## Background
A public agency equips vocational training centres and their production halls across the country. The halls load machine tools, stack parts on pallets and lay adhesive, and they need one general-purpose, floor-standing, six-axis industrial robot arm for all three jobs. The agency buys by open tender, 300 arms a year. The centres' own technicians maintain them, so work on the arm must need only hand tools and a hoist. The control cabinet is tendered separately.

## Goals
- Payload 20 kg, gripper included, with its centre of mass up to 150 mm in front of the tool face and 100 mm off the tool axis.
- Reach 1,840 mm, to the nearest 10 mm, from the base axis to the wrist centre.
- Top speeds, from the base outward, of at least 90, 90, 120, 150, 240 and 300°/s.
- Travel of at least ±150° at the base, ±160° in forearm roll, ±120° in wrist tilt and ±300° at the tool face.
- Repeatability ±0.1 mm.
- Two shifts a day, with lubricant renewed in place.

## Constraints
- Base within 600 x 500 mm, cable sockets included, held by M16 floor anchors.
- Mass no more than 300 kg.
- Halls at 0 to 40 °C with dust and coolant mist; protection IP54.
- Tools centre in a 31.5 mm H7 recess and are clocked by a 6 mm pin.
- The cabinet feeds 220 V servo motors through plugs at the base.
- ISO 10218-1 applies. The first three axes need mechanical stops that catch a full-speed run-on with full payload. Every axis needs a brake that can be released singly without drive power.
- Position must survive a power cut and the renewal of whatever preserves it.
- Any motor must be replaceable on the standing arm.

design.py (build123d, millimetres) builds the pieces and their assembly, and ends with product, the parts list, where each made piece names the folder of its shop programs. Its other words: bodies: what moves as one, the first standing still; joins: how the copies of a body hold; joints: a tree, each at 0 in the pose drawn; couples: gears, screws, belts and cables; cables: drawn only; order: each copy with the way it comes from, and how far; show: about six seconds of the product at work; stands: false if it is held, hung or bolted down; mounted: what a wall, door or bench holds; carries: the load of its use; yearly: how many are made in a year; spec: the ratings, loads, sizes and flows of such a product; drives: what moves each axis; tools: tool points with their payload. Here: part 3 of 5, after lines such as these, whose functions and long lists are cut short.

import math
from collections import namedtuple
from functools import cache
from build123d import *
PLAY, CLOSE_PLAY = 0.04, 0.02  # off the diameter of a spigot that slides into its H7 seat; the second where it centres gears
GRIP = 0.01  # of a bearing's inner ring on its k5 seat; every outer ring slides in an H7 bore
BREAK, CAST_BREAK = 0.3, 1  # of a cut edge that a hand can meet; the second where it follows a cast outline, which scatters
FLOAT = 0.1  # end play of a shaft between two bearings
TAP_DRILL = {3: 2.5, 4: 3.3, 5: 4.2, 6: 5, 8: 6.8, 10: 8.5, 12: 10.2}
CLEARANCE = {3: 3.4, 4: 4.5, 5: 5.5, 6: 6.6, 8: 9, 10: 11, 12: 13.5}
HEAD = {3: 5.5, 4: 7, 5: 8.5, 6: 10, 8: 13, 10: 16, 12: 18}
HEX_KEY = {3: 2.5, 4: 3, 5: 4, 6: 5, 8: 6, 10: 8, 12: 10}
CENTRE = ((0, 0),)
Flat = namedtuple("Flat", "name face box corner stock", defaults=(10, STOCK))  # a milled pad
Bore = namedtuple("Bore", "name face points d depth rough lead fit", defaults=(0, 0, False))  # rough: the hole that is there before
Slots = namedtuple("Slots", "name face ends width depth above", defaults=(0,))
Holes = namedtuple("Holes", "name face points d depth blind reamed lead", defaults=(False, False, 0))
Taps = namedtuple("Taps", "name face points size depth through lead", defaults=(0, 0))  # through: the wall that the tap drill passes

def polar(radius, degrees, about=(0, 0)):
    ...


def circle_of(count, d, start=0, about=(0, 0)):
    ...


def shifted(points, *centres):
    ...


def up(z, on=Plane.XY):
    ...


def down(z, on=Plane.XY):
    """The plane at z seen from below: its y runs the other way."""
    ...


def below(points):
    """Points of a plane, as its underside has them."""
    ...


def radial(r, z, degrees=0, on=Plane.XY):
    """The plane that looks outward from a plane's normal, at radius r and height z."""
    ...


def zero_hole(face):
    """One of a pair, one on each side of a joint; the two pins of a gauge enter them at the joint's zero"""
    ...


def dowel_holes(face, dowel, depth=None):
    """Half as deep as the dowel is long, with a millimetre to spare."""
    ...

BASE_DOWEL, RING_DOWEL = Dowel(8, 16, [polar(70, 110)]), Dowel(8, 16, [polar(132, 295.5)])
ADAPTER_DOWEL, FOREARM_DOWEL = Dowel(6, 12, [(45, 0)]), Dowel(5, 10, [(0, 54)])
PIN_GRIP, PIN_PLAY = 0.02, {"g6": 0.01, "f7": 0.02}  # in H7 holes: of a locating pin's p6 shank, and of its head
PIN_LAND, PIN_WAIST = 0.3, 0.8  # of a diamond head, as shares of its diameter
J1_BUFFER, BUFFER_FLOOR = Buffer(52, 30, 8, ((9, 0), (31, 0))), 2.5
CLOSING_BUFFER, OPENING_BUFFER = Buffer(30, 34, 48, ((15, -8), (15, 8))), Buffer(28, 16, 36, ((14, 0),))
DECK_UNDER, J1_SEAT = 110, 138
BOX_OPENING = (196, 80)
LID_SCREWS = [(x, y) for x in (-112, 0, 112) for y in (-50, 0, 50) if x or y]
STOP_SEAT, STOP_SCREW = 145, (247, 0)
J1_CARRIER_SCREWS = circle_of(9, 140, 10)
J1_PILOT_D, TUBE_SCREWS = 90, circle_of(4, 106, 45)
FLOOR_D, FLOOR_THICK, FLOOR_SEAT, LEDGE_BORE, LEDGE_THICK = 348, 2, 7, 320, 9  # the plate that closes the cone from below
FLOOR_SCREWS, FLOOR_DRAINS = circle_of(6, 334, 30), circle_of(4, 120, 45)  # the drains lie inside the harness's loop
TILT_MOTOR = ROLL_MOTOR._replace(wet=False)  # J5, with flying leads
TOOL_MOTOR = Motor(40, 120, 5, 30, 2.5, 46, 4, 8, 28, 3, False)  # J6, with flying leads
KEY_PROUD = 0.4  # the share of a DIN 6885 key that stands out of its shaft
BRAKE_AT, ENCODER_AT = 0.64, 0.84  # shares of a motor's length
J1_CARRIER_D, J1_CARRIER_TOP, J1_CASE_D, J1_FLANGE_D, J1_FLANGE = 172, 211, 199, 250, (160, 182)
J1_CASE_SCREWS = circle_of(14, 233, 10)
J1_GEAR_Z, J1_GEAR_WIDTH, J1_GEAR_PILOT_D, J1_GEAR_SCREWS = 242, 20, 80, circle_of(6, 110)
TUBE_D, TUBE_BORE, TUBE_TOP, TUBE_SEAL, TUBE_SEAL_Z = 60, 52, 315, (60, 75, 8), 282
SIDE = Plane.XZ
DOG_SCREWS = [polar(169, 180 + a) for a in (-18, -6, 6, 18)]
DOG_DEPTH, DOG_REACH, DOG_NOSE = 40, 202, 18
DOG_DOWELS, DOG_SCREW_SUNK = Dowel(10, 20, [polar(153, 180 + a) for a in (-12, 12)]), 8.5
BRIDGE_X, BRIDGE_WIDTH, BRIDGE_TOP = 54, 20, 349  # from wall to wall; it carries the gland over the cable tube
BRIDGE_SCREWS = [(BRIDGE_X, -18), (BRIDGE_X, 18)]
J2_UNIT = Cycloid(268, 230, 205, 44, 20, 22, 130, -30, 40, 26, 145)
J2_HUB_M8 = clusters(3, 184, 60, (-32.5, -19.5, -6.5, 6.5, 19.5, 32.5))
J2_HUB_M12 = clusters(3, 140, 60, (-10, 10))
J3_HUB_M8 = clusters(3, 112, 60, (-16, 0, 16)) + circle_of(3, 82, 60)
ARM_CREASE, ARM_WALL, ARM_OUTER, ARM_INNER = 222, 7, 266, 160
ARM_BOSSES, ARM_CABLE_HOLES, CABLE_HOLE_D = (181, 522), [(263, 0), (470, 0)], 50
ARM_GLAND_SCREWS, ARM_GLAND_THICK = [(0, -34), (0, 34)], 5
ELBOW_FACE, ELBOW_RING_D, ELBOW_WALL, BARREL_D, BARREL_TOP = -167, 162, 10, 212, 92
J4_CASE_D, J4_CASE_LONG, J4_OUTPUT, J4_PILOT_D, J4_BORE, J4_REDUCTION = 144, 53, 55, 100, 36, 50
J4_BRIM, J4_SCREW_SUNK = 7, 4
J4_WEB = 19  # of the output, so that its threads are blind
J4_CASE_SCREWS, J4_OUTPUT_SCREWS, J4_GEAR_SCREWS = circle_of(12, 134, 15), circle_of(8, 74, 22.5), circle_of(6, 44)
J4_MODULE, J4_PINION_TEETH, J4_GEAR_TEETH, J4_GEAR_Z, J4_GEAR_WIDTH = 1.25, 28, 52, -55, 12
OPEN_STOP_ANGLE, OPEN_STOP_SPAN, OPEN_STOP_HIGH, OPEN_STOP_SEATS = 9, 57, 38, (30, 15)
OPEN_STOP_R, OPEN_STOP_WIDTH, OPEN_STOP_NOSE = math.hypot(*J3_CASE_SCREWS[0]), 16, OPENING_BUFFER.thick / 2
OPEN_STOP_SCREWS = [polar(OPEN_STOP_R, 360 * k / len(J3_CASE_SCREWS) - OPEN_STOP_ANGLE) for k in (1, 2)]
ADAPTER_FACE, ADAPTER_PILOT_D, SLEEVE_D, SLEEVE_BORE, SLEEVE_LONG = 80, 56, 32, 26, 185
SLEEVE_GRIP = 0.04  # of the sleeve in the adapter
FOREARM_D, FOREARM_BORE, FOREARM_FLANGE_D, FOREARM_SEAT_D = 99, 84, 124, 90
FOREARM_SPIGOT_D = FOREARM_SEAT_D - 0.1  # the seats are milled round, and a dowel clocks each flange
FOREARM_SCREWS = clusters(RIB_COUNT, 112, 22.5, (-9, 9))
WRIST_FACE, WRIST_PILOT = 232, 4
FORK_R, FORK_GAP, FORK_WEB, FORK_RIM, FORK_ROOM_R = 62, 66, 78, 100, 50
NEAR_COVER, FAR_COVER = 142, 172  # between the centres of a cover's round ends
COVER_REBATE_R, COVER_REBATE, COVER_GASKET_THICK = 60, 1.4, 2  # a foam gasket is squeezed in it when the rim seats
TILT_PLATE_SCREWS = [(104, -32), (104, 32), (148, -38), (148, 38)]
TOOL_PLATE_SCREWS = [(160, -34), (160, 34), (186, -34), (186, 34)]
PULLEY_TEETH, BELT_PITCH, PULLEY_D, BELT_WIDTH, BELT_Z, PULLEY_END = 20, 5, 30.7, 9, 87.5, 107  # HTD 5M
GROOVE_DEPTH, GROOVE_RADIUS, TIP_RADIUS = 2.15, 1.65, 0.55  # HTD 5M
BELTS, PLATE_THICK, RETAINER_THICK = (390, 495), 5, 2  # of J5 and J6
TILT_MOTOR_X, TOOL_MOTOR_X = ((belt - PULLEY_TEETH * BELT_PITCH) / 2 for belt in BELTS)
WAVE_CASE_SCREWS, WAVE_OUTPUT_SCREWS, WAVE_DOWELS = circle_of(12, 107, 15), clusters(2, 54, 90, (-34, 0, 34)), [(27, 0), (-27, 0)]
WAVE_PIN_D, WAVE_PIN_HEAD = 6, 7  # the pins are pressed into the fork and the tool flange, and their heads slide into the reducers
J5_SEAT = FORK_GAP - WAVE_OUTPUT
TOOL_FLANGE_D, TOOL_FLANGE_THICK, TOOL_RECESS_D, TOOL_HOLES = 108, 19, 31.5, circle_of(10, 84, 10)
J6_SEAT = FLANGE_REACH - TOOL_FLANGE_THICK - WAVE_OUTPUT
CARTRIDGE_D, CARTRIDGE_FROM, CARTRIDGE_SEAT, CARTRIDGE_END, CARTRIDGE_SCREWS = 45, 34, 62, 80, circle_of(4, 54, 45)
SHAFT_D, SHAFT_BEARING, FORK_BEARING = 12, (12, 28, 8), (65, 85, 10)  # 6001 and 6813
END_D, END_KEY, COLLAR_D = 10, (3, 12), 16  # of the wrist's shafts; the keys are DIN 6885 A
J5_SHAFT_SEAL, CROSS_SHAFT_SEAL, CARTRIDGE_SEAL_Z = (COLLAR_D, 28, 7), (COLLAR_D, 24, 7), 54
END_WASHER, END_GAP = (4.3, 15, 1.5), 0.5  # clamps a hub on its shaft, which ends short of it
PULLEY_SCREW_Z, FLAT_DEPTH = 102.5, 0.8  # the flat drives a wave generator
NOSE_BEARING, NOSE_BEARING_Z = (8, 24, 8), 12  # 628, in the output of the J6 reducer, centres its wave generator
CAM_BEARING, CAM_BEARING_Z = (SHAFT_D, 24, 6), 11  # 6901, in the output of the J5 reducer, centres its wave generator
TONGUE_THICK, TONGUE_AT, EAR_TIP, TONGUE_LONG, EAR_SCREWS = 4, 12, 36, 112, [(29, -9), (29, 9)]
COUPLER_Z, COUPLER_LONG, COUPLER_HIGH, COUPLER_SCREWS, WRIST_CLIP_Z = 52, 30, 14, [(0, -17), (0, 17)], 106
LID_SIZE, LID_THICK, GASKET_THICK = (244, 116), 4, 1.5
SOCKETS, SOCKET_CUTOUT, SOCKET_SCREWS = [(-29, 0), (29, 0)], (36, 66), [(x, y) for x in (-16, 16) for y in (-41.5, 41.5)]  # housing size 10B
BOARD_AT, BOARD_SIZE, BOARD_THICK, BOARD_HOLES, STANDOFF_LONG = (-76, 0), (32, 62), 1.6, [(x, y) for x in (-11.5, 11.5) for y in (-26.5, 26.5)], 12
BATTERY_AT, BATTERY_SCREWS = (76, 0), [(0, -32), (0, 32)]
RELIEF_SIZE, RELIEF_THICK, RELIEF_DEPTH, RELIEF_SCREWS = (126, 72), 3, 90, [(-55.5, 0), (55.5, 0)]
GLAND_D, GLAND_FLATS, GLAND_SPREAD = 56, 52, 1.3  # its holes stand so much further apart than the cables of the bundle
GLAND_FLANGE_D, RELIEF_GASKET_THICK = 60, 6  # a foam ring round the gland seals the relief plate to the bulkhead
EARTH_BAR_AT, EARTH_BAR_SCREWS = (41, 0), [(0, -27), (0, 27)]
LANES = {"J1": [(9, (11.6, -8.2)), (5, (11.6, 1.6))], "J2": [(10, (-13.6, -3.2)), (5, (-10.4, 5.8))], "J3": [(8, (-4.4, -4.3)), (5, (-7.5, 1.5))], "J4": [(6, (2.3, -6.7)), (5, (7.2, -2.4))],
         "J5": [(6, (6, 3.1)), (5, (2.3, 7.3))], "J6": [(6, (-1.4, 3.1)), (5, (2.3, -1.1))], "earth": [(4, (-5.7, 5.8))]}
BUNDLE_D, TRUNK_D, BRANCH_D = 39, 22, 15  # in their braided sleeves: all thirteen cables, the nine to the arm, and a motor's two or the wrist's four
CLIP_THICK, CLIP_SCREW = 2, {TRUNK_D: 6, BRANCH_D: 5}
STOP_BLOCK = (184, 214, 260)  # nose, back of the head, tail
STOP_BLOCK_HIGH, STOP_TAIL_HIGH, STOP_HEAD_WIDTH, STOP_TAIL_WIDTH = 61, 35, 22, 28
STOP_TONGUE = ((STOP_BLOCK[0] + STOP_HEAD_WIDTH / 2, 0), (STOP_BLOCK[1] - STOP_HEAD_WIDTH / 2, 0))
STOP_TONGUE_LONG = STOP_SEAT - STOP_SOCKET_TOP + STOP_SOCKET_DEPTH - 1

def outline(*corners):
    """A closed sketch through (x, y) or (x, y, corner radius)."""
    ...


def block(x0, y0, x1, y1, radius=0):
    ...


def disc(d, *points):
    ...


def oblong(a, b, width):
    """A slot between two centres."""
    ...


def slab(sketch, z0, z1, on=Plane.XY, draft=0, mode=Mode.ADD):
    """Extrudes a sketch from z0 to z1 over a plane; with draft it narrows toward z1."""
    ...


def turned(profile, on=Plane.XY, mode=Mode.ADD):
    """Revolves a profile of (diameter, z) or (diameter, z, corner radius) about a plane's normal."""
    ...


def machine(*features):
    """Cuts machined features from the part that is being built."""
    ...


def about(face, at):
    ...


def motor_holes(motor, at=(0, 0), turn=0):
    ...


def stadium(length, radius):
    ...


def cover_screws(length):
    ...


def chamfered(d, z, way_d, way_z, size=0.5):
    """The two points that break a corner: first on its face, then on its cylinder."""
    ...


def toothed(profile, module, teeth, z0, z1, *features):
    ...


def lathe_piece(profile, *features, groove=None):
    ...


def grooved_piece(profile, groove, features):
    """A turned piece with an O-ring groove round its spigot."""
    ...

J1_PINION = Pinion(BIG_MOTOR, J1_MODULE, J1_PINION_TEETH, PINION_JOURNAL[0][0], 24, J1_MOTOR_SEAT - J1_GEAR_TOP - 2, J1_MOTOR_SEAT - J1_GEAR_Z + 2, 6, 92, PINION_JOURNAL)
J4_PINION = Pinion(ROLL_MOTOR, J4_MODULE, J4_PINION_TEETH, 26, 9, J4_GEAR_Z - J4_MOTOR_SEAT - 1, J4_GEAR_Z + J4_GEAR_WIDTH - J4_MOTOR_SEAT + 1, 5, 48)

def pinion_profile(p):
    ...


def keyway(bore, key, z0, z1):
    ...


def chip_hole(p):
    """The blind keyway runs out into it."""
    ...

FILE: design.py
def make_pinion(p):
    with BuildPart() as pinion:
        add(toothed(pinion_profile(p), p.module, p.teeth, p.teeth_from, p.end, chip_hole(p)))
        keyway(p.motor.shaft, p.motor.key, p.start, chip_hole(p).face.origin.Z)
    return pinion.part


def make_j1_pinion():
    return make_pinion(J1_PINION)


def make_j4_pinion():
    return make_pinion(J4_PINION)


J4_GEAR_D, J4_GEAR_FRONT, J4_SHAFT_D = J4_MODULE * (J4_GEAR_TEETH + 2), J4_GEAR_Z + J4_GEAR_WIDTH, 52
J4_GEAR_PROFILE = [(J4_GEAR_D, J4_GEAR_Z), (J4_GEAR_D, J4_GEAR_FRONT), *chamfered(J4_SHAFT_D, J4_GEAR_FRONT, 1, -1), (J4_SHAFT_D, J4_GEAR_FRONT - 3), (J4_BORE, J4_GEAR_FRONT - 3), *chamfered(J4_BORE, J4_GEAR_Z, 1, 1)[::-1]]
J4_GEAR_FEATURES = [Holes("shaft screws", down(J4_GEAR_Z), J4_GEAR_SCREWS, CLEARANCE[3], J4_GEAR_WIDTH - 3)]


def make_j4_gear():
    return toothed(J4_GEAR_PROFILE, J4_MODULE, J4_GEAR_TEETH, J4_GEAR_Z, J4_GEAR_FRONT, *J4_GEAR_FEATURES)


SLEEVE_END, ADAPTER_SCREW_SEAT = ADAPTER_FACE - 3, ADAPTER_FACE - 6
ADAPTER_PROFILE = [*chamfered(ADAPTER_PILOT_D - PLAY, J4_OUTPUT - 3.5, -1, 1), (ADAPTER_PILOT_D - PLAY, J4_OUTPUT), *chamfered(FOREARM_FLANGE_D, J4_OUTPUT, -1, 1), *chamfered(FOREARM_FLANGE_D, ADAPTER_FACE, -1, -1)[::-1],
                   (FOREARM_SPIGOT_D, ADAPTER_FACE), *chamfered(FOREARM_SPIGOT_D, ADAPTER_FACE + 4, -1, -1)[::-1], (SLEEVE_BORE, ADAPTER_FACE + 4, 5), (SLEEVE_BORE, SLEEVE_END),
                   (SLEEVE_D, SLEEVE_END), *chamfered(SLEEVE_D, J4_OUTPUT - 3.5, 1, 1)[::-1]]
ADAPTER_PASSAGE_R = 21  # from the plug to the gap round the sleeve
ADAPTER_PLUG = Plane((-FOREARM_FLANGE_D / 2, 0, J4_OUTPUT + 7), (0, 0, 1), (-1, 0, 0))
ADAPTER_FEATURES = [Bore("screw heads", up(ADAPTER_FACE + 4), J4_OUTPUT_SCREWS, 11, ADAPTER_FACE + 4 - ADAPTER_SCREW_SEAT),
                    Holes("output screws", up(ADAPTER_SCREW_SEAT), J4_OUTPUT_SCREWS, CLEARANCE[6], ADAPTER_SCREW_SEAT - J4_OUTPUT),
                    Taps("tube screws", up(ADAPTER_FACE), FOREARM_SCREWS, 5, 15), Taps("grease plug", ADAPTER_PLUG, CENTRE, 6, 10),
                    Holes("grease way", ADAPTER_PLUG, CENTRE, TAP_DRILL[6], FOREARM_FLANGE_D / 2 - ADAPTER_PASSAGE_R + 2, blind=True),
                    Holes("grease passage", down(J4_OUTPUT - 3.5), [(-ADAPTER_PASSAGE_R, 0)], 3, 10),
                    dowel_holes(up(ADAPTER_FACE), FOREARM_DOWEL, FOREARM_DOWEL.length / 2)]
ADAPTER_JIG_HOLES = [dowel_holes(down(J4_OUTPUT), ADAPTER_DOWEL, ADAPTER_DOWEL.length / 2), zero_hole(radial(FOREARM_FLANGE_D / 2, J4_OUTPUT + 12))]


def make_j4_adapter():
    return lathe_piece(ADAPTER_PROFILE, *ADAPTER_FEATURES, *ADAPTER_JIG_HOLES)


# Its free end has a 15 degree lead-in for the lip seal, and a round mouth for the cables.
SLEEVE_SEAT_FROM = SLEEVE_LONG - SLEEVE_END + J4_OUTPUT
SLEEVE_PROFILE = [(SLEEVE_D - 1.6, 0), (SLEEVE_D, 3), (SLEEVE_D, SLEEVE_SEAT_FROM), (SLEEVE_D + SLEEVE_GRIP, SLEEVE_SEAT_FROM), *chamfered(SLEEVE_D + SLEEVE_GRIP, SLEEVE_LONG, -1, -1)[::-1],
                  *chamfered(SLEEVE_BORE, SLEEVE_LONG, 1, -1), (SLEEVE_BORE, 0, 2)]


def make_cable_sleeve():
    return lathe_piece(SLEEVE_PROFILE)


CARTRIDGE_SHOULDERS = (CARTRIDGE_FROM + SHAFT_BEARING[2], CARTRIDGE_END - SHAFT_BEARING[2] - FLOAT)
CARTRIDGE_GROOVE = (CARTRIDGE_D - 3.2, CARTRIDGE_SEAL_Z - 1.4, CARTRIDGE_SEAL_Z + 1.4)  # root, from, to: for a 2 mm O-ring
CARTRIDGE_PROFILE = [*chamfered(CARTRIDGE_D - CLOSE_PLAY, CARTRIDGE_FROM, -1, 1), (CARTRIDGE_D - CLOSE_PLAY, CARTRIDGE_SEAT), *chamfered(FORK_BEARING[0] + GRIP, CARTRIDGE_SEAT, -1, 1), (FORK_BEARING[0] + GRIP, FORK_WEB),
                     (69, FORK_WEB), *chamfered(69, CARTRIDGE_END, -1, -1)[::-1], *chamfered(SHAFT_BEARING[1], CARTRIDGE_END, 1, -1), (SHAFT_BEARING[1], CARTRIDGE_SHOULDERS[1]),
                     (CROSS_SHAFT_SEAL[1], CARTRIDGE_SHOULDERS[1]), *chamfered(CROSS_SHAFT_SEAL[1], CARTRIDGE_SHOULDERS[0], 1, 1, 0.3)[::-1], (SHAFT_BEARING[1], CARTRIDGE_SHOULDERS[0]),
                     *chamfered(SHAFT_BEARING[1], CARTRIDGE_FROM, 1, 1)[::-1]]
CARTRIDGE_SCREW_SEAT = CARTRIDGE_END - 5
CARTRIDGE_FEATURES = [Bore("screw heads", up(CARTRIDGE_END), CARTRIDGE_SCREWS, 8, CARTRIDGE_END - CARTRIDGE_SCREW_SEAT),
                      Holes("screws", up(CARTRIDGE_SCREW_SEAT), CARTRIDGE_SCREWS, CLEARANCE[4], CARTRIDGE_SCREW_SEAT - CARTRIDGE_SEAT)]


@cache
def make_cartridge():
    return grooved_piece(CARTRIDGE_PROFILE, CARTRIDGE_GROOVE, CARTRIDGE_FEATURES)


def shaft_profile(start, *steps):
    """From the z of its first end and (diameter, z where it ends) for each step; ends and shoulders have a lead-in."""
    points = [(0, start), *chamfered(steps[0][0], start, -1, 1)]
    for (d, z), (following, _) in zip(steps, steps[1:]):
        if following - d > 1:
            points += [(d, z), *chamfered(following, z, -1, 1, 0.3)]
        elif d - following > 1:
            points += [*chamfered(d, z, -1, -1, 0.3)[::-1], (following, z)]
        else:
            points += [(d, z), (following, z)]
    return [*points, *chamfered(*steps[-1], -1, -1)[::-1], (0, steps[-1][1])]


def shaft_flat(z0, z1):
    return Flat("flat", radial(END_D / 2 - FLAT_DEPTH, 0), (z0, -12, z1, 12), 4, FLAT_DEPTH)


def key_seat(z):
    width, length = END_KEY
    return Slots("key seat", radial(END_D / 2, z), [(((width - length) / 2, 0), ((length - width) / 2, 0))], width, (1 - KEY_PROUD) * width)


def wrist_shaft(profile, *drives):
    return profile, [*drives, Taps("end screw", down(profile[0][1]), CENTRE, 4, 10), Taps("end screw", up(profile[-1][1]), CENTRE, 4, 10)]


# Each shaft has a collar between its two bearings. At each end a screw and washer clamp a hub, which a key or flat drives.
SEAT_D, SLIP_D, HUB_SEAT_D, MITRE_FROM, WAVE_HALF = SHAFT_D + GRIP, SHAFT_D - 0.03, END_D - CLOSE_PLAY, 14, 7
CAM_SEAT_D, NOSE_D, NOSE_END = END_D - 0.01, NOSE_BEARING[0] - 0.01, J6_SEAT + NOSE_BEARING_Z + NOSE_BEARING[2]  # the J6 shaft goes on through its wave generator into a third bearing
CAM_JOURNAL_D = CAM_BEARING[0] - 0.01  # the J5 shaft slides through its inner bearing, which its end screw clamps against the collar
BELT_LANE = (BELT_Z - 1, BELT_Z + BELT_WIDTH + 0.5)
MITRE_KEY_Z, PULLEY_KEY_Z = (MITRE_FROM + CARTRIDGE_FROM) / 2, (CARTRIDGE_END + BELT_LANE[1]) / 2
IN_CARTRIDGE = (MITRE_FROM + END_GAP, (HUB_SEAT_D, CARTRIDGE_FROM + END_GAP), (SEAT_D, CARTRIDGE_FROM + SHAFT_BEARING[2]), (COLLAR_D, CARTRIDGE_END - SHAFT_BEARING[2]), (SEAT_D, CARTRIDGE_END - END_GAP))
CROSS_SHAFT = wrist_shaft(shaft_profile(*IN_CARTRIDGE, (HUB_SEAT_D, BELT_LANE[1] - END_GAP)), key_seat(MITRE_KEY_Z), key_seat(PULLEY_KEY_Z))
J6_SHAFT = wrist_shaft(shaft_profile(*IN_CARTRIDGE, (SLIP_D, J6_SEAT - WAVE_HALF - END_GAP), (CAM_SEAT_D, J6_SEAT + WAVE_HALF - END_GAP), (NOSE_D, NOSE_END - END_GAP)),
                       key_seat(MITRE_KEY_Z), shaft_flat(J6_SEAT - WAVE_HALF + 1, J6_SEAT + WAVE_HALF + 5))
J5_SHAFT = wrist_shaft(shaft_profile(J5_SEAT - WAVE_HALF + END_GAP, (CAM_SEAT_D, J5_SEAT + WAVE_HALF + END_GAP), (CAM_JOURNAL_D, J5_SEAT + CAM_BEARING_Z + CAM_BEARING[2]), (COLLAR_D, FORK_WEB - SHAFT_BEARING[2]),
                                     (SEAT_D, CARTRIDGE_END), (HUB_SEAT_D, BELT_LANE[1] - END_GAP)),
                       shaft_flat(J5_SEAT - WAVE_HALF - 5, J5_SEAT + WAVE_HALF - 1), key_seat(PULLEY_KEY_Z))
WAVE_SPACER, NOSE_SPACER = (12.2, COLLAR_D, J6_SEAT - WAVE_HALF - CARTRIDGE_END), (8.2, 13, NOSE_BEARING_Z - WAVE_HALF)  # from the J6 wave generator to the bearing on each side
CAM_SPACER = (*WAVE_SPACER[:2], CAM_BEARING_Z - WAVE_HALF)  # from the J5 wave generator to its bearing


def make_cross_shaft():
    return lathe_piece(CROSS_SHAFT[0], *CROSS_SHAFT[1])


def make_j6_shaft():
    return lathe_piece(J6_SHAFT[0], *J6_SHAFT[1])


def make_j5_shaft():
    return lathe_piece(J5_SHAFT[0], *J5_SHAFT[1])


PULLEY_HUB_D, PULLEY_FLANGE_D, GROOVE_CENTRE = 32, 38, PULLEY_D / 2 - GROOVE_DEPTH + GROOVE_RADIUS


def pulley_profile(bore, driven):
    """Each pulley of a pair has one flange, on opposite sides of the belt."""
    z0, z1 = BELT_LANE
    if driven:
        outside = [(COLLAR_D, CARTRIDGE_END), (COLLAR_D, z0 - 1.5), (PULLEY_FLANGE_D, z0 - 1.5), (PULLEY_FLANGE_D, z0), (PULLEY_D, z0), (PULLEY_D, z1)]
    else:
        outside = [(PULLEY_D, z0), (PULLEY_D, z1), (PULLEY_FLANGE_D, z1), (PULLEY_FLANGE_D, z1 + 1.5), (PULLEY_HUB_D, z1 + 1.5), *chamfered(PULLEY_HUB_D, PULLEY_END, -1, -1)[::-1]]
    return [*outside, *chamfered(bore, outside[-1][1], 1, -1, 0.3), *chamfered(bore, outside[0][1], 1, 1, 0.3)[::-1]]


def pulley_set_screws(bore):
    """In a motor's pulley: one bears on the key, one on the shaft."""
    wall = (PULLEY_HUB_D - bore) / 2 + 1
    return [Taps("set screw", radial(PULLEY_HUB_D / 2, PULLEY_SCREW_Z, angle), CENTRE, 4, wall, wall) for angle in (0, 90)]


@cache
def belt_grooves():
    """What the HTD grooves take from the rim: round bottoms and rounded tips."""
    with BuildSketch() as teeth:
        Circle(PULLEY_D / 2)
        with PolarLocations(GROOVE_CENTRE, PULLEY_TEETH):
            Circle(GROOVE_RADIUS, mode=Mode.SUBTRACT)
        fillet([v for v in teeth.vertices() if math.hypot(v.X, v.Y) > PULLEY_D / 2 - 0.01], TIP_RADIUS)
    return disc(PULLEY_FLANGE_D) - teeth.sketch


def make_pulley(bore, key, driven):
    with BuildPart() as pulley:
        turned(pulley_profile(bore, driven))
        slab(belt_grooves(), *BELT_LANE, mode=Mode.SUBTRACT)
        keyway(bore, key, CARTRIDGE_END, PULLEY_END)
        if not driven:
            machine(*pulley_set_screws(bore))
    return pulley.part


@cache
def make_driven_pulley():
    return make_pulley(END_D, END_KEY[0], True)


def make_j5_motor_pulley():
    return make_pulley(TILT_MOTOR.shaft, TILT_MOTOR.key, False)


def make_j6_motor_pulley():
    return make_pulley(TOOL_MOTOR.shaft, TOOL_MOTOR.key, False)


# The pilot is hollow over the screw in the end of the J6 shaft
TOOL_SCREW_SEAT = TOOL_FLANGE_THICK - 8
TOOL_FLANGE_PROFILE = [(0, -1.5), (12, -1.5), (12, -5), *chamfered(SHAFT_BEARING[1] - CLOSE_PLAY, -5, -1, 1), (SHAFT_BEARING[1] - CLOSE_PLAY, 0), *chamfered(TOOL_FLANGE_D, 0, -1, 1), *chamfered(TOOL_FLANGE_D, TOOL_FLANGE_THICK, -1, -1, 1)[::-1], (0, TOOL_FLANGE_THICK)]
TOOL_FLANGE_FEATURES = [Bore("tool recess", up(TOOL_FLANGE_THICK), CENTRE, TOOL_RECESS_D, 8, 0, 0.5, True),
                        Bore("screw heads", up(TOOL_FLANGE_THICK), WAVE_OUTPUT_SCREWS, 11, TOOL_FLANGE_THICK - TOOL_SCREW_SEAT, lead=BREAK),
                        Holes("output screws", up(TOOL_SCREW_SEAT), WAVE_OUTPUT_SCREWS, CLEARANCE[6], TOOL_SCREW_SEAT),
                        Holes("pin holes", up(TOOL_FLANGE_THICK), WAVE_DOWELS, WAVE_PIN_D, TOOL_FLANGE_THICK, reamed=True, lead=BREAK),
                        Taps("tool screws", up(TOOL_FLANGE_THICK), TOOL_HOLES, 6, 12, lead=BREAK), zero_hole(radial(TOOL_FLANGE_D / 2, 6))]


def make_tool_flange():
    return lathe_piece(TOOL_FLANGE_PROFILE, *TOOL_FLANGE_FEATURES)


# ================================================================ milled and laser-cut pieces
DOG_HALF = [(-139, 33, 10), (-146, 62, 3), (-170, 62, 3), (-179, 27, 3), (-179, DOG_NOSE / 2, 8.5), (-DOG_REACH, DOG_NOSE / 2, 3)]
DOG_OUTLINE = [(-145, 0, 60), *DOG_HALF, *[(x, -y, r) for x, y, r in reversed(DOG_HALF)]]
DOG_FEATURES = [Bore("screw heads", down(-DOG_DEPTH), DOG_SCREWS, 14, DOG_SCREW_SUNK), Holes("screws", down(DOG_SCREW_SUNK - DOG_DEPTH), DOG_SCREWS, CLEARANCE[8], DOG_DEPTH - DOG_SCREW_SUNK),
                dowel_holes(up(0), DOG_DOWELS, DOG_DOWELS.length / 2)]


def make_j1_dog():
    with BuildPart() as dog:
        slab(outline(*DOG_OUTLINE), -DOG_DEPTH, 0)
        machine(*DOG_FEATURES)
    return dog.part


STOP_HALF = [(STOP_BLOCK[0], STOP_HEAD_WIDTH / 2, 2), (STOP_BLOCK[1] + 3, STOP_HEAD_WIDTH / 2, 8.5), (STOP_BLOCK[1] + 9, STOP_TAIL_WIDTH / 2, 2), (STOP_BLOCK[2], STOP_TAIL_WIDTH / 2, 2)]
STOP_OUTLINE = [*STOP_HALF, *[(x, -y, r) for x, y, r in reversed(STOP_HALF)]]
STOP_SCREW_SEAT = STOP_TAIL_HIGH - 10
STOP_CHEEKS = [radial(STOP_HEAD_WIDTH / 2, STOP_BLOCK_HIGH - J1_BUFFER.long, angle, about(Plane.XY, (STOP_BLOCK[0] + J1_BUFFER.wide / 2, 0))) for angle in (90, 270)]
STOP_FEATURES = [Flat("tail", up(STOP_TAIL_HIGH), (STOP_BLOCK[1], -36, STOP_BLOCK[2] + 24, 36), 10, STOP_BLOCK_HIGH - STOP_TAIL_HIGH),
                 Bore("screw head", up(STOP_TAIL_HIGH), [STOP_SCREW], 20, STOP_TAIL_HIGH - STOP_SCREW_SEAT), Holes("screw", up(STOP_SCREW_SEAT), [STOP_SCREW], CLEARANCE[12], STOP_SCREW_SEAT),
                 *[Taps("buffer screws", cheek, J1_BUFFER.screws, 4, 9, STOP_HEAD_WIDTH / 2) for cheek in STOP_CHEEKS]]


def stop_tongue():
    return oblong(*STOP_TONGUE, STOP_HEAD_WIDTH - 0.1)


def make_j1_stop():
    with BuildPart() as stop:
        slab(outline(*STOP_OUTLINE), 0, STOP_BLOCK_HIGH)
        slab(stop_tongue(), 0, -STOP_TONGUE_LONG)
        chamfer(stop.edges().group_by(Axis.Z)[0], 1)
        machine(*STOP_FEATURES)
    return stop.part


OPEN_STOP_FACE = radial(-OPEN_STOP_NOSE, OPEN_STOP_HIGH - OPENING_BUFFER.long, 270, about(Plane.XY, (OPEN_STOP_R - 1, 0)))
OPEN_STOP_FEATURES = [*[Flat("screw seat", up(z), (x - 55, y - HEAD[8] / 2 - 0.5, x + 35, OPEN_STOP_R), 5, above - z) for (x, y), z, above in zip(OPEN_STOP_SCREWS, OPEN_STOP_SEATS, (OPEN_STOP_HIGH, *OPEN_STOP_SEATS))],
                      *[Holes("screw", up(z), [at], CLEARANCE[8], z) for at, z in zip(OPEN_STOP_SCREWS, OPEN_STOP_SEATS)], Taps("buffer screw", OPEN_STOP_FACE, OPENING_BUFFER.screws, 4, 8)]


def open_stop_outline():
    with BuildSketch() as sector:
        Circle(OPEN_STOP_R + OPEN_STOP_WIDTH / 2)
        Circle(OPEN_STOP_R - OPEN_STOP_WIDTH / 2, mode=Mode.SUBTRACT)
        add(outline(polar(OPEN_STOP_NOSE / math.sin(math.radians(OPEN_STOP_SPAN)), OPEN_STOP_SPAN), (BARREL_D, OPEN_STOP_NOSE), polar(BARREL_D, OPEN_STOP_SPAN)), mode=Mode.INTERSECT)
        fillet(sector.vertices(), 1)
    return sector.sketch


def make_j3_stop():
    with BuildPart() as stop:
        slab(open_stop_outline(), 0, OPEN_STOP_HIGH)
        machine(*OPEN_STOP_FEATURES)
    return stop.part


Plate = namedtuple("Plate", "outline thick cutouts features", defaults=((),))


def windows(size, radius, *centres):
    return [block(x - size[0] / 2, y - size[1] / 2, x + size[0] / 2, y + size[1] / 2, radius) for x, y in centres]


def lid_plate():
    taps = [Taps("socket screws", up(LID_THICK), shifted(SOCKET_SCREWS, *SOCKETS), 4, LID_THICK, LID_THICK), Taps("battery screws", up(LID_THICK), shifted(BATTERY_SCREWS, BATTERY_AT), 3, LID_THICK, LID_THICK),
            Holes("standoffs", up(LID_THICK), shifted(BOARD_HOLES, BOARD_AT), 4.2, LID_THICK)]
    return Plate(*windows(LID_SIZE, 6, (0, 0)), LID_THICK, [disc(CLEARANCE[5], *LID_SCREWS), disc(CLEARANCE[4], *RELIEF_SCREWS), *windows(SOCKET_CUTOUT, 3, *SOCKETS)], taps)


def gasket_plate():
    return Plate(*windows(LID_SIZE, 6, (0, 0)), GASKET_THICK, [disc(CLEARANCE[5], *LID_SCREWS), *windows((BOX_OPENING[0], 92), 10, (0, 0))])


def gland_opening():
    """Its two flats keep the gland from turning."""
    return disc(GLAND_D) & block(-GLAND_FLATS / 2, -GLAND_D, GLAND_FLATS / 2, GLAND_D)


def relief_plate():
    taps = [Taps("earth bar screws", up(RELIEF_THICK), shifted(EARTH_BAR_SCREWS, EARTH_BAR_AT), 4, RELIEF_THICK, RELIEF_THICK)]
    return Plate(*windows(RELIEF_SIZE, 8, (0, 0)), RELIEF_THICK, [gland_opening(), disc(CLEARANCE[4], *RELIEF_SCREWS)], taps)


def relief_gasket_plate():
    return Plate(disc(RELIEF_SIZE[1]), RELIEF_GASKET_THICK, [disc(GLAND_FLANGE_D)])


def turret_gland_plate():
    """Holds the second gland on the axis of J1, and roofs the cable tube"""
    half = RELIEF_SIZE[1] / 2
    return Plate(block(-half, -half - 2, half, BRIDGE_X + BRIDGE_WIDTH / 2, 8), RELIEF_THICK, [gland_opening(), disc(CLEARANCE[5], *[(y, x) for x, y in BRIDGE_SCREWS])])


def floor_plate():
    return Plate(disc(FLOOR_D), FLOOR_THICK, [disc(CLEARANCE[5], *FLOOR_SCREWS), disc(6, *FLOOR_DRAINS)])


def cover_gasket_plate(length):
    return Plate(stadium(length, COVER_REBATE_R - 0.2), COVER_GASKET_THICK, [stadium(length, FORK_ROOM_R), disc(CLEARANCE[4], *cover_screws(length))])


def retainer_plate():
    """Lies under the J5 output screws, and keeps the outer bearing of the J5 shaft in the fork"""
    return Plate(disc(72), RETAINER_THICK, [disc(24), disc(CLEARANCE[6], *WAVE_OUTPUT_SCREWS)])


def motor_plate(motor, x, screws, cover):
    """Slots let the motor slide to tension its belt."""
    cutouts = [disc(motor.pilot + 0.3, (x, 0)), *[oblong((u - 1, v), (u + 1, v), CLEARANCE[4]) for u, v in screws]]
    with BuildSketch() as shape:
        add(stadium(cover, FORK_ROOM_R - 1.8))
        add(block(screws[0][0] - 9, -46, 300, 46, 4), mode=Mode.INTERSECT)
    return Plate(shape.sketch, PLATE_THICK, cutouts, [Taps("motor screws", up(PLATE_THICK), motor_holes(motor, (x, 0)), motor.screw, PLATE_THICK, PLATE_THICK)])


def j5_plate():
    return motor_plate(TILT_MOTOR, TILT_MOTOR_X, TILT_PLATE_SCREWS, NEAR_COVER)


def j6_plate():
    return motor_plate(TOOL_MOTOR, TOOL_MOTOR_X, TOOL_PLATE_SCREWS, FAR_COVER)


def make_plate(plate):
    with BuildPart() as piece:
        with BuildSketch():
            add(plate.outline)
            add(plate.cutouts, mode=Mode.SUBTRACT)
        extrude(amount=plate.thick)
        if plate.features:
            machine(*plate.features)
    return piece.part


def make_connector_plate():
    return make_plate(lid_plate())


def make_gasket():
    return make_plate(gasket_plate())


def make_relief_plate():
    return make_plate(relief_plate())


def make_relief_gasket():
    return make_plate(relief_gasket_plate())


def make_gland_plate():
    return make_plate(turret_gland_plate())


def make_floor_plate():
    return make_plate(floor_plate())


def make_near_gasket():
    return make_plate(cover_gasket_plate(NEAR_COVER))


def make_far_gasket():
    return make_plate(cover_gasket_plate(FAR_COVER))


def make_bearing_retainer():
    return make_plate(retainer_plate())


# In the frame of the wrist's end wall, on whose pilot it stands.
TONGUE_FACE = radial(-TONGUE_AT, 0, 180)
COUPLER_SEAT = about(TONGUE_FACE, (COUPLER_Z, 0))
WRIST_CLIP = Plane((TONGUE_AT, -18, WRIST_CLIP_Z), (0, 1, 0), (-1, 0, 0))
COUPLER_BRACKET_FEATURES = [Taps("coupler screws", COUPLER_SEAT, COUPLER_SCREWS, 3, TONGUE_THICK, TONGUE_THICK), Taps("clip screw", WRIST_CLIP, CENTRE, CLIP_SCREW[BRANCH_D], TONGUE_THICK, TONGUE_THICK)]
EAR_WIDTH, TONGUE_WIDTH, TONGUE_FLARE = 34, 52, (20, 32)


def tongue_outline(start):
    """From a height on the ear's width to the tongue's tip."""
    half = [(start, EAR_WIDTH / 2, 0), (TONGUE_FLARE[0], EAR_WIDTH / 2, 4), (TONGUE_FLARE[1], TONGUE_WIDTH / 2, 4), (WRIST_PILOT + TONGUE_LONG, TONGUE_WIDTH / 2, 4)]
    return outline(*half, *[(z, -y, r) for z, y, r in reversed(half)])


def make_coupler_bracket():
    x, z, t, top = TONGUE_AT, WRIST_PILOT, TONGUE_THICK, WRIST_PILOT + TONGUE_LONG
    with BuildPart() as bracket:
        slab(outline((EAR_TIP, z), (EAR_TIP, z + t), (x + t, z + t, t), (x + t, top), (x, top), (x, z, 2 * t)), -TONGUE_WIDTH, TONGUE_WIDTH, SIDE)
        slab(tongue_outline(0), -EAR_TIP, 1, TONGUE_FACE, mode=Mode.INTERSECT)
        slab(disc(CLEARANCE[4], *EAR_SCREWS), z, z + t, mode=Mode.SUBTRACT)
        machine(*COUPLER_BRACKET_FEATURES)
    return bracket.part


def make_j5_motor_plate():
    return make_plate(j5_plate())


def make_j6_motor_plate():
    return make_plate(j6_plate())


def make_battery_board():
    return make_plate(Plate(*windows(BOARD_SIZE, 0, (0, 0)), BOARD_THICK, [disc(3.2, *BOARD_HOLES)]))


# ================================================================ bought units
def hexagon(across):
    with BuildSketch() as sketch:
        RegularPolygon(across / 2, 6, major_radius=False)
    return sketch.sketch


@cache
def make_screw(size, length):
    """ISO 4762."""
    tip, edge = min(0.12 * size, 0.6), size / 10
    with BuildPart() as screw:
        turned([(0, -length), *chamfered(size, -length, -1, 1, tip), (size, 0), (HEAD[size], 0), *chamfered(HEAD[size], size, -1, -1, edge * 0.9)[::-1], (0, size)])
        slab(hexagon(HEX_KEY[size]), 0.45 * size, size, mode=Mode.SUBTRACT)
    return screw.part


@cache
def make_set_screw(size, length):
    """ISO 4026; with sealant it also closes a grease port."""
    with BuildPart() as screw:
        turned([(0, -length), *chamfered(size, -length, -1, 1, min(0.12 * size, 0.6)), (size, 0), (0, 0)])
        slab(hexagon(size / 2), -0.45 * min(size, length), 0, mode=Mode.SUBTRACT)
    return screw.part


@cache
def make_button_screw(size, length):
    """ISO 7380."""
    head, high = 1.9 * size, 0.55 * size
    with BuildPart() as screw:
        turned([(0, -length), *chamfered(size, -length, -1, 1, 0.12 * size), (size, 0), (head, 0), (head, 0.15 * high), (0.85 * head, 0.55 * high, size / 2), (0.41 * head, high), (0, high)])
        slab(hexagon(0.625 * size), 0.4 * high, high, mode=Mode.SUBTRACT)
    return screw.part


@cache
def make_key():
    """DIN 6885 A; z = 0 is the surface of its shaft."""
    (ends,), width = key_seat(0).ends, END_KEY[0]
    with BuildPart() as key:
        slab(oblong(*ends, width), (KEY_PROUD - 1) * width, KEY_PROUD * width)
    return key.part


def pin_sizes(kind, length):
    """The lengths of a locating pin's shank and head."""
    head = WAVE_PIN_HEAD if kind.puller else length / 2
    return length - head, head


@cache
def make_locating_pin(kind, d, length):
    """The shank lies below z = 0. A diamond head is relieved along X, and bears along Y."""
    shank, head = pin_sizes(kind, length)
    tight, loose, neck, land, waist = d + PIN_GRIP, d - PIN_PLAY[kind.fit], d - 1.2, PIN_LAND * d / 2, PIN_WAIST * d / 2
    with BuildPart() as pin:
        turned([(0, -shank), *chamfered(tight, -shank, -1, 1, 0.6), *chamfered(tight, 0, -1, -1, 0.6)[::-1], (neck, 0.4), (loose, 1), *chamfered(loose, head, -1, -1, 0.6)[::-1], (0, head)])
        if kind.head == "diamond":
            slab(disc(2 * d) - outline((waist, 0), (land, d / 2), (-land, d / 2), (-waist, 0), (-land, -d / 2), (land, -d / 2)), 1, head, mode=Mode.SUBTRACT)
        if kind.puller:
            machine(Taps("puller", down(-shank), CENTRE, 4, 6))
    return pin.part


@cache
def make_dowel(d, length):
    return lathe_piece([(0, 0), *chamfered(d, 0, -1, 1, 0.6), *chamfered(d, length, -1, -1, 0.6)[::-1], (0, length)])


@cache
def make_ring(bore, outside, width):
    return lathe_piece([(bore, 0), (outside, 0), (outside, width), (bore, width)])


def raceway(bearing, gap=0):
    """The inner ring's outside, with the groove of the balls."""
    bore, outside, width = bearing
    d = bore + 0.32 * (outside - bore) + gap
    return [(d, 0.35 * width), (d - 0.15 * width, 0.5 * width), (d, 0.65 * width)]


def make_inner_ring(bearing):
    (bore, _, width), race = bearing, raceway(bearing)
    return lathe_piece([(bore, 0), (race[0][0], 0), *race, (race[0][0], width), (bore, width)])

def make_outer_ring(bearing):
    """Its balls and shields are drawn as part of it"""
    (bore, outside, width), race = bearing, raceway(bearing, 0.1)
    shield, land = race[0][0], outside - 0.3 * (outside - bore)
    return lathe_piece([(shield, 0.3), (land, 0.3), (land, 0), (outside, 0), (outside, width), (land, width), (land, width - 0.3), (shield, width - 0.3), *race[::-1]])


def make_lip_seal(bore, outside, width):
    """Its open side, at z = 0, faces the grease."""
    step = (outside - bore) / 4
    return lathe_piece([(outside, 0), (outside, width), (bore + 0.8 * step, width), (bore - 0.2, 2), (bore - 0.2, 1), (bore + step, 1), (bore + 1.5 * step, width - 2), (outside - step, width - 2), (outside - step, 0)])


@cache
def make_o_ring(bore, cord):
    with BuildPart() as ring:
        Torus((bore + cord) / 2, cord / 2)
    return ring.part


@cache
def make_buffer(pad):
    """Steel washers are moulded in under its screws' heads."""
    with BuildPart() as buffer:
        slab(block(0, -pad.wide / 2, pad.long, pad.wide / 2, 2), 0, pad.thick)
        machine(Bore("screw heads", up(pad.thick), pad.screws, 9, pad.thick - BUFFER_FLOOR), Holes("screws", up(BUFFER_FLOOR), pad.screws, CLEARANCE[4], BUFFER_FLOOR))
    return buffer.part


@cache
def make_arm_gland():
    """A split gland whose rubber insert grips the sleeved bundle; z = 0 is the wall's outside."""
    with BuildPart() as gland:
        slab(oblong((0, -13), (0, 13), CABLE_HOLE_D + 6), 0, ARM_GLAND_THICK)
        turned([(0, -ARM_WALL - 2), (CABLE_HOLE_D - 2, -ARM_WALL - 2, 1), (CABLE_HOLE_D - 2, 0), (40, 0), (38, 14, 2), (0, 14)])
        turned([(0, -ARM_WALL - 2), *chamfered(TRUNK_D, -ARM_WALL - 2, 1, 1, 5), *chamfered(TRUNK_D, 14, 1, -1, 4)[::-1], (0, 14)], mode=Mode.SUBTRACT)
        slab(disc(CLEARANCE[5], *ARM_GLAND_SCREWS), 0, ARM_GLAND_THICK, mode=Mode.SUBTRACT)
    return gland.part


def spread(lane):
    """A cable's place in a harness gland."""
    return GLAND_SPREAD * lane[0], GLAND_SPREAD * lane[1]


@cache
def make_gland():
    """A split rubber insert with a tight hole for each cable."""
    with BuildPart() as gland:
        slab(disc(GLAND_FLANGE_D), -3, 0)
        slab(gland_opening(), 0, RELIEF_THICK)
        turned([(0, RELIEF_THICK), (GLAND_D + 3, RELIEF_THICK), (GLAND_FLATS - 1, RELIEF_THICK + 6), (0, RELIEF_THICK + 6)])
        for d, lane in sum(LANES.values(), []):
            slab(disc(d, *below([spread(lane)])), -3, RELIEF_THICK + 6, mode=Mode.SUBTRACT)
    return gland.part


SPACER_THREADS = [Taps("screw", face, CENTRE, 4, 10) for face in (down(0), up(RELIEF_DEPTH))]


@cache
def make_relief_spacer():
    with BuildPart() as spacer:
        slab(hexagon(7), 0, RELIEF_DEPTH)
        machine(*SPACER_THREADS)
    return spacer.part


def clip_ring(bore):
    """The centre of a P-clip's ring, from its screw's seat."""
    return bore / 2 + 2 * CLIP_SCREW[bore] + 1, 0, bore / 2 + 3


@cache
def make_harness_clip(bore):
    """A rubber-lined P-clip, DIN 3016, closed on its bundle; the origin is under its screw."""
    (x, _, z), half = clip_ring(bore), 1.25 * CLIP_SCREW[bore]
    with BuildPart() as clip:
        slab(block(-half, -half, x, half), 0, CLIP_THICK)
        slab(disc(2 * z - 0.4, (x, z)), -half, half, SIDE)
        slab(disc(bore, (x, z)), -half, half, SIDE, mode=Mode.SUBTRACT)
        slab(disc(CLEARANCE[CLIP_SCREW[bore]]), 0, CLIP_THICK, mode=Mode.SUBTRACT)
    return clip.part


COUPLER_WAYS, EARTH_BAR_HIGH, EARTH_WAYS = [(-6, 7), (6, 7)], 8, [(0, 5 * k) for k in range(-4, 5)]


@cache
def make_coupler():
    """Joins the two leads of a wrist motor to the harness: a keyed socket for each at both ends. One stacks on the other."""
    half = COUPLER_LONG / 2
    with BuildPart() as coupler:
        slab(block(-half, -12.5, half, 12.5, 1) + oblong(*COUPLER_SCREWS, 9) - disc(CLEARANCE[3], *COUPLER_SCREWS), 0, COUPLER_HIGH)
        for y, z in COUPLER_WAYS:
            for end in (-1, 1):
                slab(outline((y - 4.5, z - 5), (y + 4.5, z - 5), (y + 4.5, z + 2.5), (y + 2, z + 5), (y - 4.5, z + 5)), end * (half - 4), end * half, Plane.YZ, mode=Mode.SUBTRACT)
    return coupler.part


def make_earth_bar():
    """Its clamping screws are left off"""
    with BuildPart() as bar:
        slab(block(-4.5, -32, 4.5, 32), 0, EARTH_BAR_HIGH)
        slab(disc(CLEARANCE[4], *EARTH_BAR_SCREWS), 0, EARTH_BAR_HIGH, mode=Mode.SUBTRACT)
        slab(disc(4, *EARTH_WAYS), 2, EARTH_BAR_HIGH, mode=Mode.SUBTRACT)
    return bar.part


def face_groove(bore, z, way, at=(0, 0)):
    """For a 2.5 mm O-ring in the face at z, on the side that way points to."""
    turned([(bore - 0.6, z), (bore + 5.8, z), (bore + 5.8, z + way * 2), (bore - 0.6, z + way * 2)], about(Plane.XY, at), Mode.SUBTRACT)


def spigot_groove(d, z):
    """For a 3 mm O-ring centred on z."""
    turned([(d - 4.6, z - 2), (d + 1, z - 2), (d + 1, z + 2), (d - 4.6, z + 2)], mode=Mode.SUBTRACT)


def motor_section(motor):
    """A square whose corners are scooped out for the screws."""
    corner = motor.frame * math.sqrt(0.5)
    with BuildSketch() as sketch:
        Rectangle(motor.frame, motor.frame)
        with GridLocations(motor.frame, motor.frame, 2, 2):
            Circle(corner - motor.circle / 2 + HEAD[motor.screw] / 2 + 1, mode=Mode.SUBTRACT)
    return sketch.sketch


def motor_sockets(motor):
    """The mouths of the power and the encoder socket, or where a wrist motor's leads come out of its back, within its frame."""
    half, end = motor.frame / 2, -motor.length
    if motor.frame >= 100:
        return [radial(half + 22, share * end) for share in ((BRAKE_AT + ENCODER_AT) / 2, (ENCODER_AT + 1) / 2)]
    if motor is TOOL_MOTOR:
        return [about(down(end), at) for at in ((-13, 7), (-7.5, 10))]
    if motor.wet:
        return [Plane((half + 4, 8, end + z), (1, 0, 0), (0, 1, 0)) for z in (5.5, 14.5)]
    return [Plane((-8, y, end - 4), (0, 0, 1), (1, 0, 0)) for y in (-6, 6)]


def motor_slice(motor, share0, share1):
    """A length of the body, with a seam behind it."""
    z0, z1 = -motor.length * share0, -motor.length * share1
    slab(motor_section(motor), z1 + (share1 < 1), z0)
    slab(disc(motor.frame - 3), z1, z0)


def socket(motor, mouth):
    """A keyed socket, round on the large motors and oblong on that of J4; on that of J5, the hood of a lead."""
    if motor.frame >= 100:
        slab(block(-13, -13, 13, 13, 3), -24, -17, mouth)
        slab(disc(22), -17, 0, mouth)
        slab(disc(16), -4, 0, mouth, mode=Mode.SUBTRACT)
        slab(block(6.5, -1, 9, 1), -4, 0, mouth)
    else:
        slab(block(-5, -5.5, 4, 5.5) if motor.wet else block(-4, -5.5, 5, 5.5), -16, 0, mouth)


@cache
def make_motor_stator(motor):
    with BuildPart() as stator:
        slab(*windows((motor.frame, motor.frame), motor.frame / 12, (0, 0)), -motor.flange, 0)
        motor_slice(motor, 0, BRAKE_AT)
        turned([(0, 0), (motor.pilot - CLOSE_PLAY, 0), *chamfered(motor.pilot - CLOSE_PLAY, motor.pilot_high, -1, -1)[::-1], (0, motor.pilot_high)])
        slab(disc(CLEARANCE[motor.screw], *motor_holes(motor)), -motor.flange, 0, mode=Mode.SUBTRACT)
        slab(disc(motor.shaft + 0.06), -motor.length, motor.pilot_high, mode=Mode.SUBTRACT)
        slab(disc(0.55 * motor.frame + 1), -0.58 * motor.length - 0.5, -0.12 * motor.length + 0.5, mode=Mode.SUBTRACT)
        if motor.wet:
            face_groove(motor_seal(motor), 0, -1)
    return stator.part


def motor_seal(motor):
    return motor.pilot + 2 if motor.frame >= 100 else motor.pilot + 1


@cache
def make_motor_brake(motor):
    with BuildPart() as brake:
        motor_slice(motor, BRAKE_AT, ENCODER_AT)
        slab(disc(motor.shaft + 1), -motor.length, 0, mode=Mode.SUBTRACT)
        slab(disc(0.7 * motor.frame + 1), -0.74 * motor.length - 2.5, -0.74 * motor.length + 2.5, mode=Mode.SUBTRACT)
        if motor.frame >= 100:
            socket(motor, motor_sockets(motor)[0])
    return brake.part


@cache
def make_motor_encoder(motor):
    with BuildPart() as encoder:
        motor_slice(motor, ENCODER_AT, 1)
        slab(disc(motor.shaft + 1), -0.92 * motor.length - 1, 0, mode=Mode.SUBTRACT)
        for mouth in [] if motor is TOOL_MOTOR else motor_sockets(motor)[motor.frame >= 100:]:
            socket(motor, mouth)
    return encoder.part


def shaft_key(motor, room=0):
    z0, z1 = motor.pilot_high + 6 + motor.key / 2, motor.shaft_long - (4 if motor.wet else 1) - motor.key / 2
    return oblong((z0 - 20 * bool(room), 0), (z1 + room, 0), motor.key - CLOSE_PLAY + room)


@cache
def make_motor_rotor(motor):
    """Shaft, magnets and brake disc."""
    with BuildPart() as rotor:
        turned([(0, -0.92 * motor.length), (motor.shaft - 0.02, -0.92 * motor.length), *chamfered(motor.shaft - 0.02, motor.shaft_long, -1, -1)[::-1], (0, motor.shaft_long)])
        slab(disc(0.55 * motor.frame), -0.58 * motor.length, -0.12 * motor.length)
        slab(disc(0.7 * motor.frame), -0.74 * motor.length - 2, -0.74 * motor.length + 2)
        slab(shaft_key(motor), -2, KEY_PROUD * motor.key, radial(motor.shaft / 2, 0))
        if motor.wet:
            machine(shaft_thread(motor))
    return rotor.part


def shaft_thread(motor):
    return Taps("end of the shaft", up(motor.shaft_long), CENTRE, 6 if motor.frame >= 100 else 5, 18)


PORT_SEAL, J4_CASE_SEAL, J4_OUTPUT_SEAL, WAVE_SEAL, WAVE_OUTPUT_SEAL = 8, 106, 60, 93, 34  # bores of face O-rings


def cycloid_threads(unit):
    face = up(unit.output)
    return [Taps("hub", face, J2_HUB_M8, 8, 20), Taps("hub", face, J2_HUB_M12, 12, 25)] if unit is J2_UNIT else [Taps("hub", face, J3_HUB_M8, 8, 20)]


def make_cycloid_case(unit, screws, size):
    """The pin ring with the outer races of the main bearings."""
    low, high, bore, top = unit.seat - unit.spigot, unit.seat + unit.flange, unit.carrier_d + 0.1, unit.output - 6
    with BuildPart() as case:
        turned([(bore, low), *chamfered(unit.body_d - CLOSE_PLAY, low, -1, 1, 1), (unit.body_d - CLOSE_PLAY, unit.seat), (unit.flange_d, unit.seat), *chamfered(unit.flange_d, high, -1, -1)[::-1], (unit.body_d - 4, high),
                *chamfered(unit.body_d - 4, top, -1, -1, 1)[::-1], (bore, top), (bore, high + 8), (bore + 10, high + 8), (bore + 10, unit.seat), (bore, unit.seat)])
        spigot_groove(unit.body_d, unit.seat - 8)
        slab(disc(CLEARANCE[size], *screws), unit.seat, high, mode=Mode.SUBTRACT)
        slab(disc(8, *circle_of(2, 2 * math.hypot(*screws[0]), 168.75 if unit is J2_UNIT else 75)), unit.seat, high, mode=Mode.SUBTRACT)  # jacking holes
    return case.part


def carrier_seal(unit):
    """Round the input gear's bore, inside all screws."""
    return unit.sleeve_d + 8


def make_cycloid_carrier(unit, grease, dowel):
    """The output carrier with its cranks and discs."""
    low, high, d = unit.seat - unit.spigot + 2, unit.seat + unit.flange, unit.carrier_d - CLOSE_PLAY
    with BuildPart() as carrier:
        turned([(unit.sleeve_d + 3, low), (d, low), (d, unit.seat + 0.1), (d + 9, unit.seat + 0.1), (d + 9, high + 7.9), (d, high + 7.9), *chamfered(d, unit.output, -1, -1)[::-1], (unit.sleeve_d + 3, unit.output)])
        face_groove(carrier_seal(unit), unit.output, -1)
        face_groove(PORT_SEAL, unit.output, -1, *grease)
        slab(disc(6, *grease), low, unit.output, mode=Mode.SUBTRACT)
        machine(*cycloid_threads(unit), dowel_holes(up(unit.output), dowel, dowel.length / 2))
    return carrier.part


def input_gear_seat(motor):
    return motor.shaft_long + 25


def make_input_gear(unit, motor):
    """Supplied with the reducer, bored to the motor's shaft; z counts from the motor's face."""
    start, end, seat = motor.pilot_high + 4, unit.output - unit.motor_seat - 12, input_gear_seat(motor)
    with BuildPart() as gear:
        turned([(motor.shaft, start), (unit.sleeve_d, start), (unit.sleeve_d, motor.shaft_long + 8), (unit.gear_d, motor.shaft_long + 16), (unit.gear_d, end), (11, end), (11, seat), (CLEARANCE[6], seat),
                (CLEARANCE[6], motor.shaft_long), (motor.shaft, motor.shaft_long)])
        slab(shaft_key(motor, CLOSE_PLAY), -2, KEY_PROUD * motor.key + 0.3, radial(motor.shaft / 2, 0), mode=Mode.SUBTRACT)
    return gear.part


J1_CARRIER_THREADS = [Taps("base", down(J1_SEAT), below(J1_CARRIER_SCREWS), 12, 22)]
J1_SUN_THREADS = [Taps("centre gear", up(J1_GEAR_Z), J1_GEAR_SCREWS, 6, 14, 14)]
J1_CARRIER_SEAL, J1_CASE_SEAL_Z = 100, J1_FLANGE[1] + 10


def make_j1_carrier():
    z0, z1 = J1_FLANGE
    with BuildPart() as carrier:
        turned([(72, J1_SEAT - 6), *chamfered(J1_PILOT_D - PLAY, J1_SEAT - 6, -1, 1, 1), (J1_PILOT_D - PLAY, J1_SEAT), (J1_CARRIER_D, J1_SEAT), (J1_CARRIER_D, z0 + 0.1), (J1_CARRIER_D + 9, z0 + 0.1),
                (J1_CARRIER_D + 9, z1 - 0.1), (J1_CARRIER_D, z1 - 0.1), (J1_CARRIER_D, J1_CARRIER_TOP), (72, J1_CARRIER_TOP)])
        face_groove(J1_CARRIER_SEAL, J1_SEAT, 1)
        machine(*J1_CARRIER_THREADS, dowel_holes(down(J1_SEAT), BASE_DOWEL))
    return carrier.part


def make_j1_case():
    (z0, z1), bore, low, top = J1_FLANGE, J1_CARRIER_D + 0.1, J1_SEAT + 6, J1_CARRIER_TOP - 7
    with BuildPart() as case:
        turned([(bore, low), (J1_CASE_D - CLOSE_PLAY, low), (J1_CASE_D - CLOSE_PLAY, z0), (J1_FLANGE_D, z0), (J1_FLANGE_D, z1), (J1_CASE_D - CLOSE_PLAY, z1), *chamfered(J1_CASE_D - CLOSE_PLAY, top, -1, -1, 1)[::-1], (bore, top),
                (bore, z1), (bore + 10, z1), (bore + 10, z0), (bore, z0)])
        spigot_groove(J1_CASE_D, J1_CASE_SEAL_Z)
        slab(disc(CLEARANCE[10], *J1_CASE_SCREWS), z0, z1, mode=Mode.SUBTRACT)
    return case.part


def make_j1_sun():
    """The hollow input gear that meshes with the cranks' spur gears."""
    return lathe_piece([(TUBE_D + 4, J1_SEAT + 30), (71.9, J1_SEAT + 30), (71.9, J1_CARRIER_TOP + 0.1), (78, J1_CARRIER_TOP + 0.1), (78, J1_GEAR_Z - 14), (124, J1_GEAR_Z - 14), (124, J1_GEAR_Z), (J1_GEAR_PILOT_D - PLAY, J1_GEAR_Z),
                        *chamfered(J1_GEAR_PILOT_D - PLAY, J1_GEAR_Z + 4, -1, -1)[::-1], (TUBE_D + 4, J1_GEAR_Z + 4)], *J1_SUN_THREADS)


J4_OUTPUT_THREADS = [Taps("adapter", up(J4_OUTPUT), J4_OUTPUT_SCREWS, 6, 13)]
J4_WEB_BACK = J4_OUTPUT - J4_WEB
J4_INPUT_THREADS = [Taps("gear", down(J4_GEAR_FRONT - 3), J4_GEAR_SCREWS, 3, 9)]


def j4_tabs(width, inner, outer):
    """One outside each case screw."""
    with BuildSketch() as tabs:
        with PolarLocations((inner + outer) / 4, len(J4_CASE_SCREWS), 180 / len(J4_CASE_SCREWS)):
            Rectangle((outer - inner) / 2, width)
    return tabs.sketch


def make_j4_flexspline():
    """Hat shaped: its notched brim is clamped between the elbow and the bearing."""
    with BuildPart() as hat:
        add(lathe_piece([(45.1, -6), *chamfered(J4_PILOT_D - CLOSE_PLAY, -6, -1, 1), (J4_PILOT_D - CLOSE_PLAY, 0), (J4_CASE_D - 2, 0), (J4_CASE_D - 2, J4_BRIM), (84, J4_BRIM), (84, J4_WEB_BACK - 1), (82, J4_WEB_BACK - 1), (82, 5), (45.1, 5)],
                        Holes("screws", up(J4_BRIM), J4_CASE_SCREWS, CLEARANCE[5], J4_BRIM), groove=(J4_CASE_SEAL, 0, 1)))
        slab(j4_tabs(5, J4_CASE_D - 10, J4_CASE_D), 0, J4_BRIM, mode=Mode.SUBTRACT)
    return hat.part


def make_j4_bearing():
    """The outer ring of the crossed roller bearing, and behind a seam its clamping ring, whose tabs lie in the brim's notches."""
    seam = [(J4_CASE_D, J4_BRIM + 5), (J4_CASE_D - 1, J4_BRIM + 5.5), (J4_CASE_D, J4_BRIM + 6)]
    with BuildPart() as ring:
        turned([(116.1, J4_BRIM), *chamfered(J4_CASE_D, J4_BRIM, -1, 1), *seam, *chamfered(J4_CASE_D, J4_CASE_LONG, -1, -1)[::-1], (116.1, J4_CASE_LONG), (116.1, 32), (124.1, 28), (116.1, 24)])
        slab(j4_tabs(4.6, J4_CASE_D - 4, J4_CASE_D - 1.2), J4_BRIM, 1)
        machine(Bore("screw heads", up(J4_CASE_LONG), J4_CASE_SCREWS, 11, J4_SCREW_SUNK), Holes("screws", up(J4_CASE_LONG), J4_CASE_SCREWS, CLEARANCE[5], J4_CASE_LONG - J4_BRIM))
    return ring.part


def make_j4_output():
    """Circular spline and inner ring."""
    return lathe_piece([(84.2, 9), (116, 9), (116, 24.05), (123.9, 28), (116, 31.95), (116, J4_OUTPUT), *chamfered(ADAPTER_PILOT_D, J4_OUTPUT, 1, -1), (ADAPTER_PILOT_D, J4_OUTPUT - 4), (45.1, J4_OUTPUT - 4),
                        (45.1, J4_WEB_BACK), (84.2, J4_WEB_BACK)], *J4_OUTPUT_THREADS, dowel_holes(up(J4_OUTPUT), ADAPTER_DOWEL), groove=(J4_OUTPUT_SEAL, J4_OUTPUT, -1))


def make_j4_wave_generator():
    rear, front = J4_GEAR_FRONT - 3, J4_WEB_BACK - 2
    return lathe_piece([(J4_BORE, rear), *chamfered(J4_SHAFT_D - PLAY, rear, -1, 1), (J4_SHAFT_D - PLAY, -6.1), (45, -6.1), (45, front - 16), (81.9, front - 16), (81.9, front), (45, front), (45, 50), (J4_BORE, 50)], *J4_INPUT_THREADS)
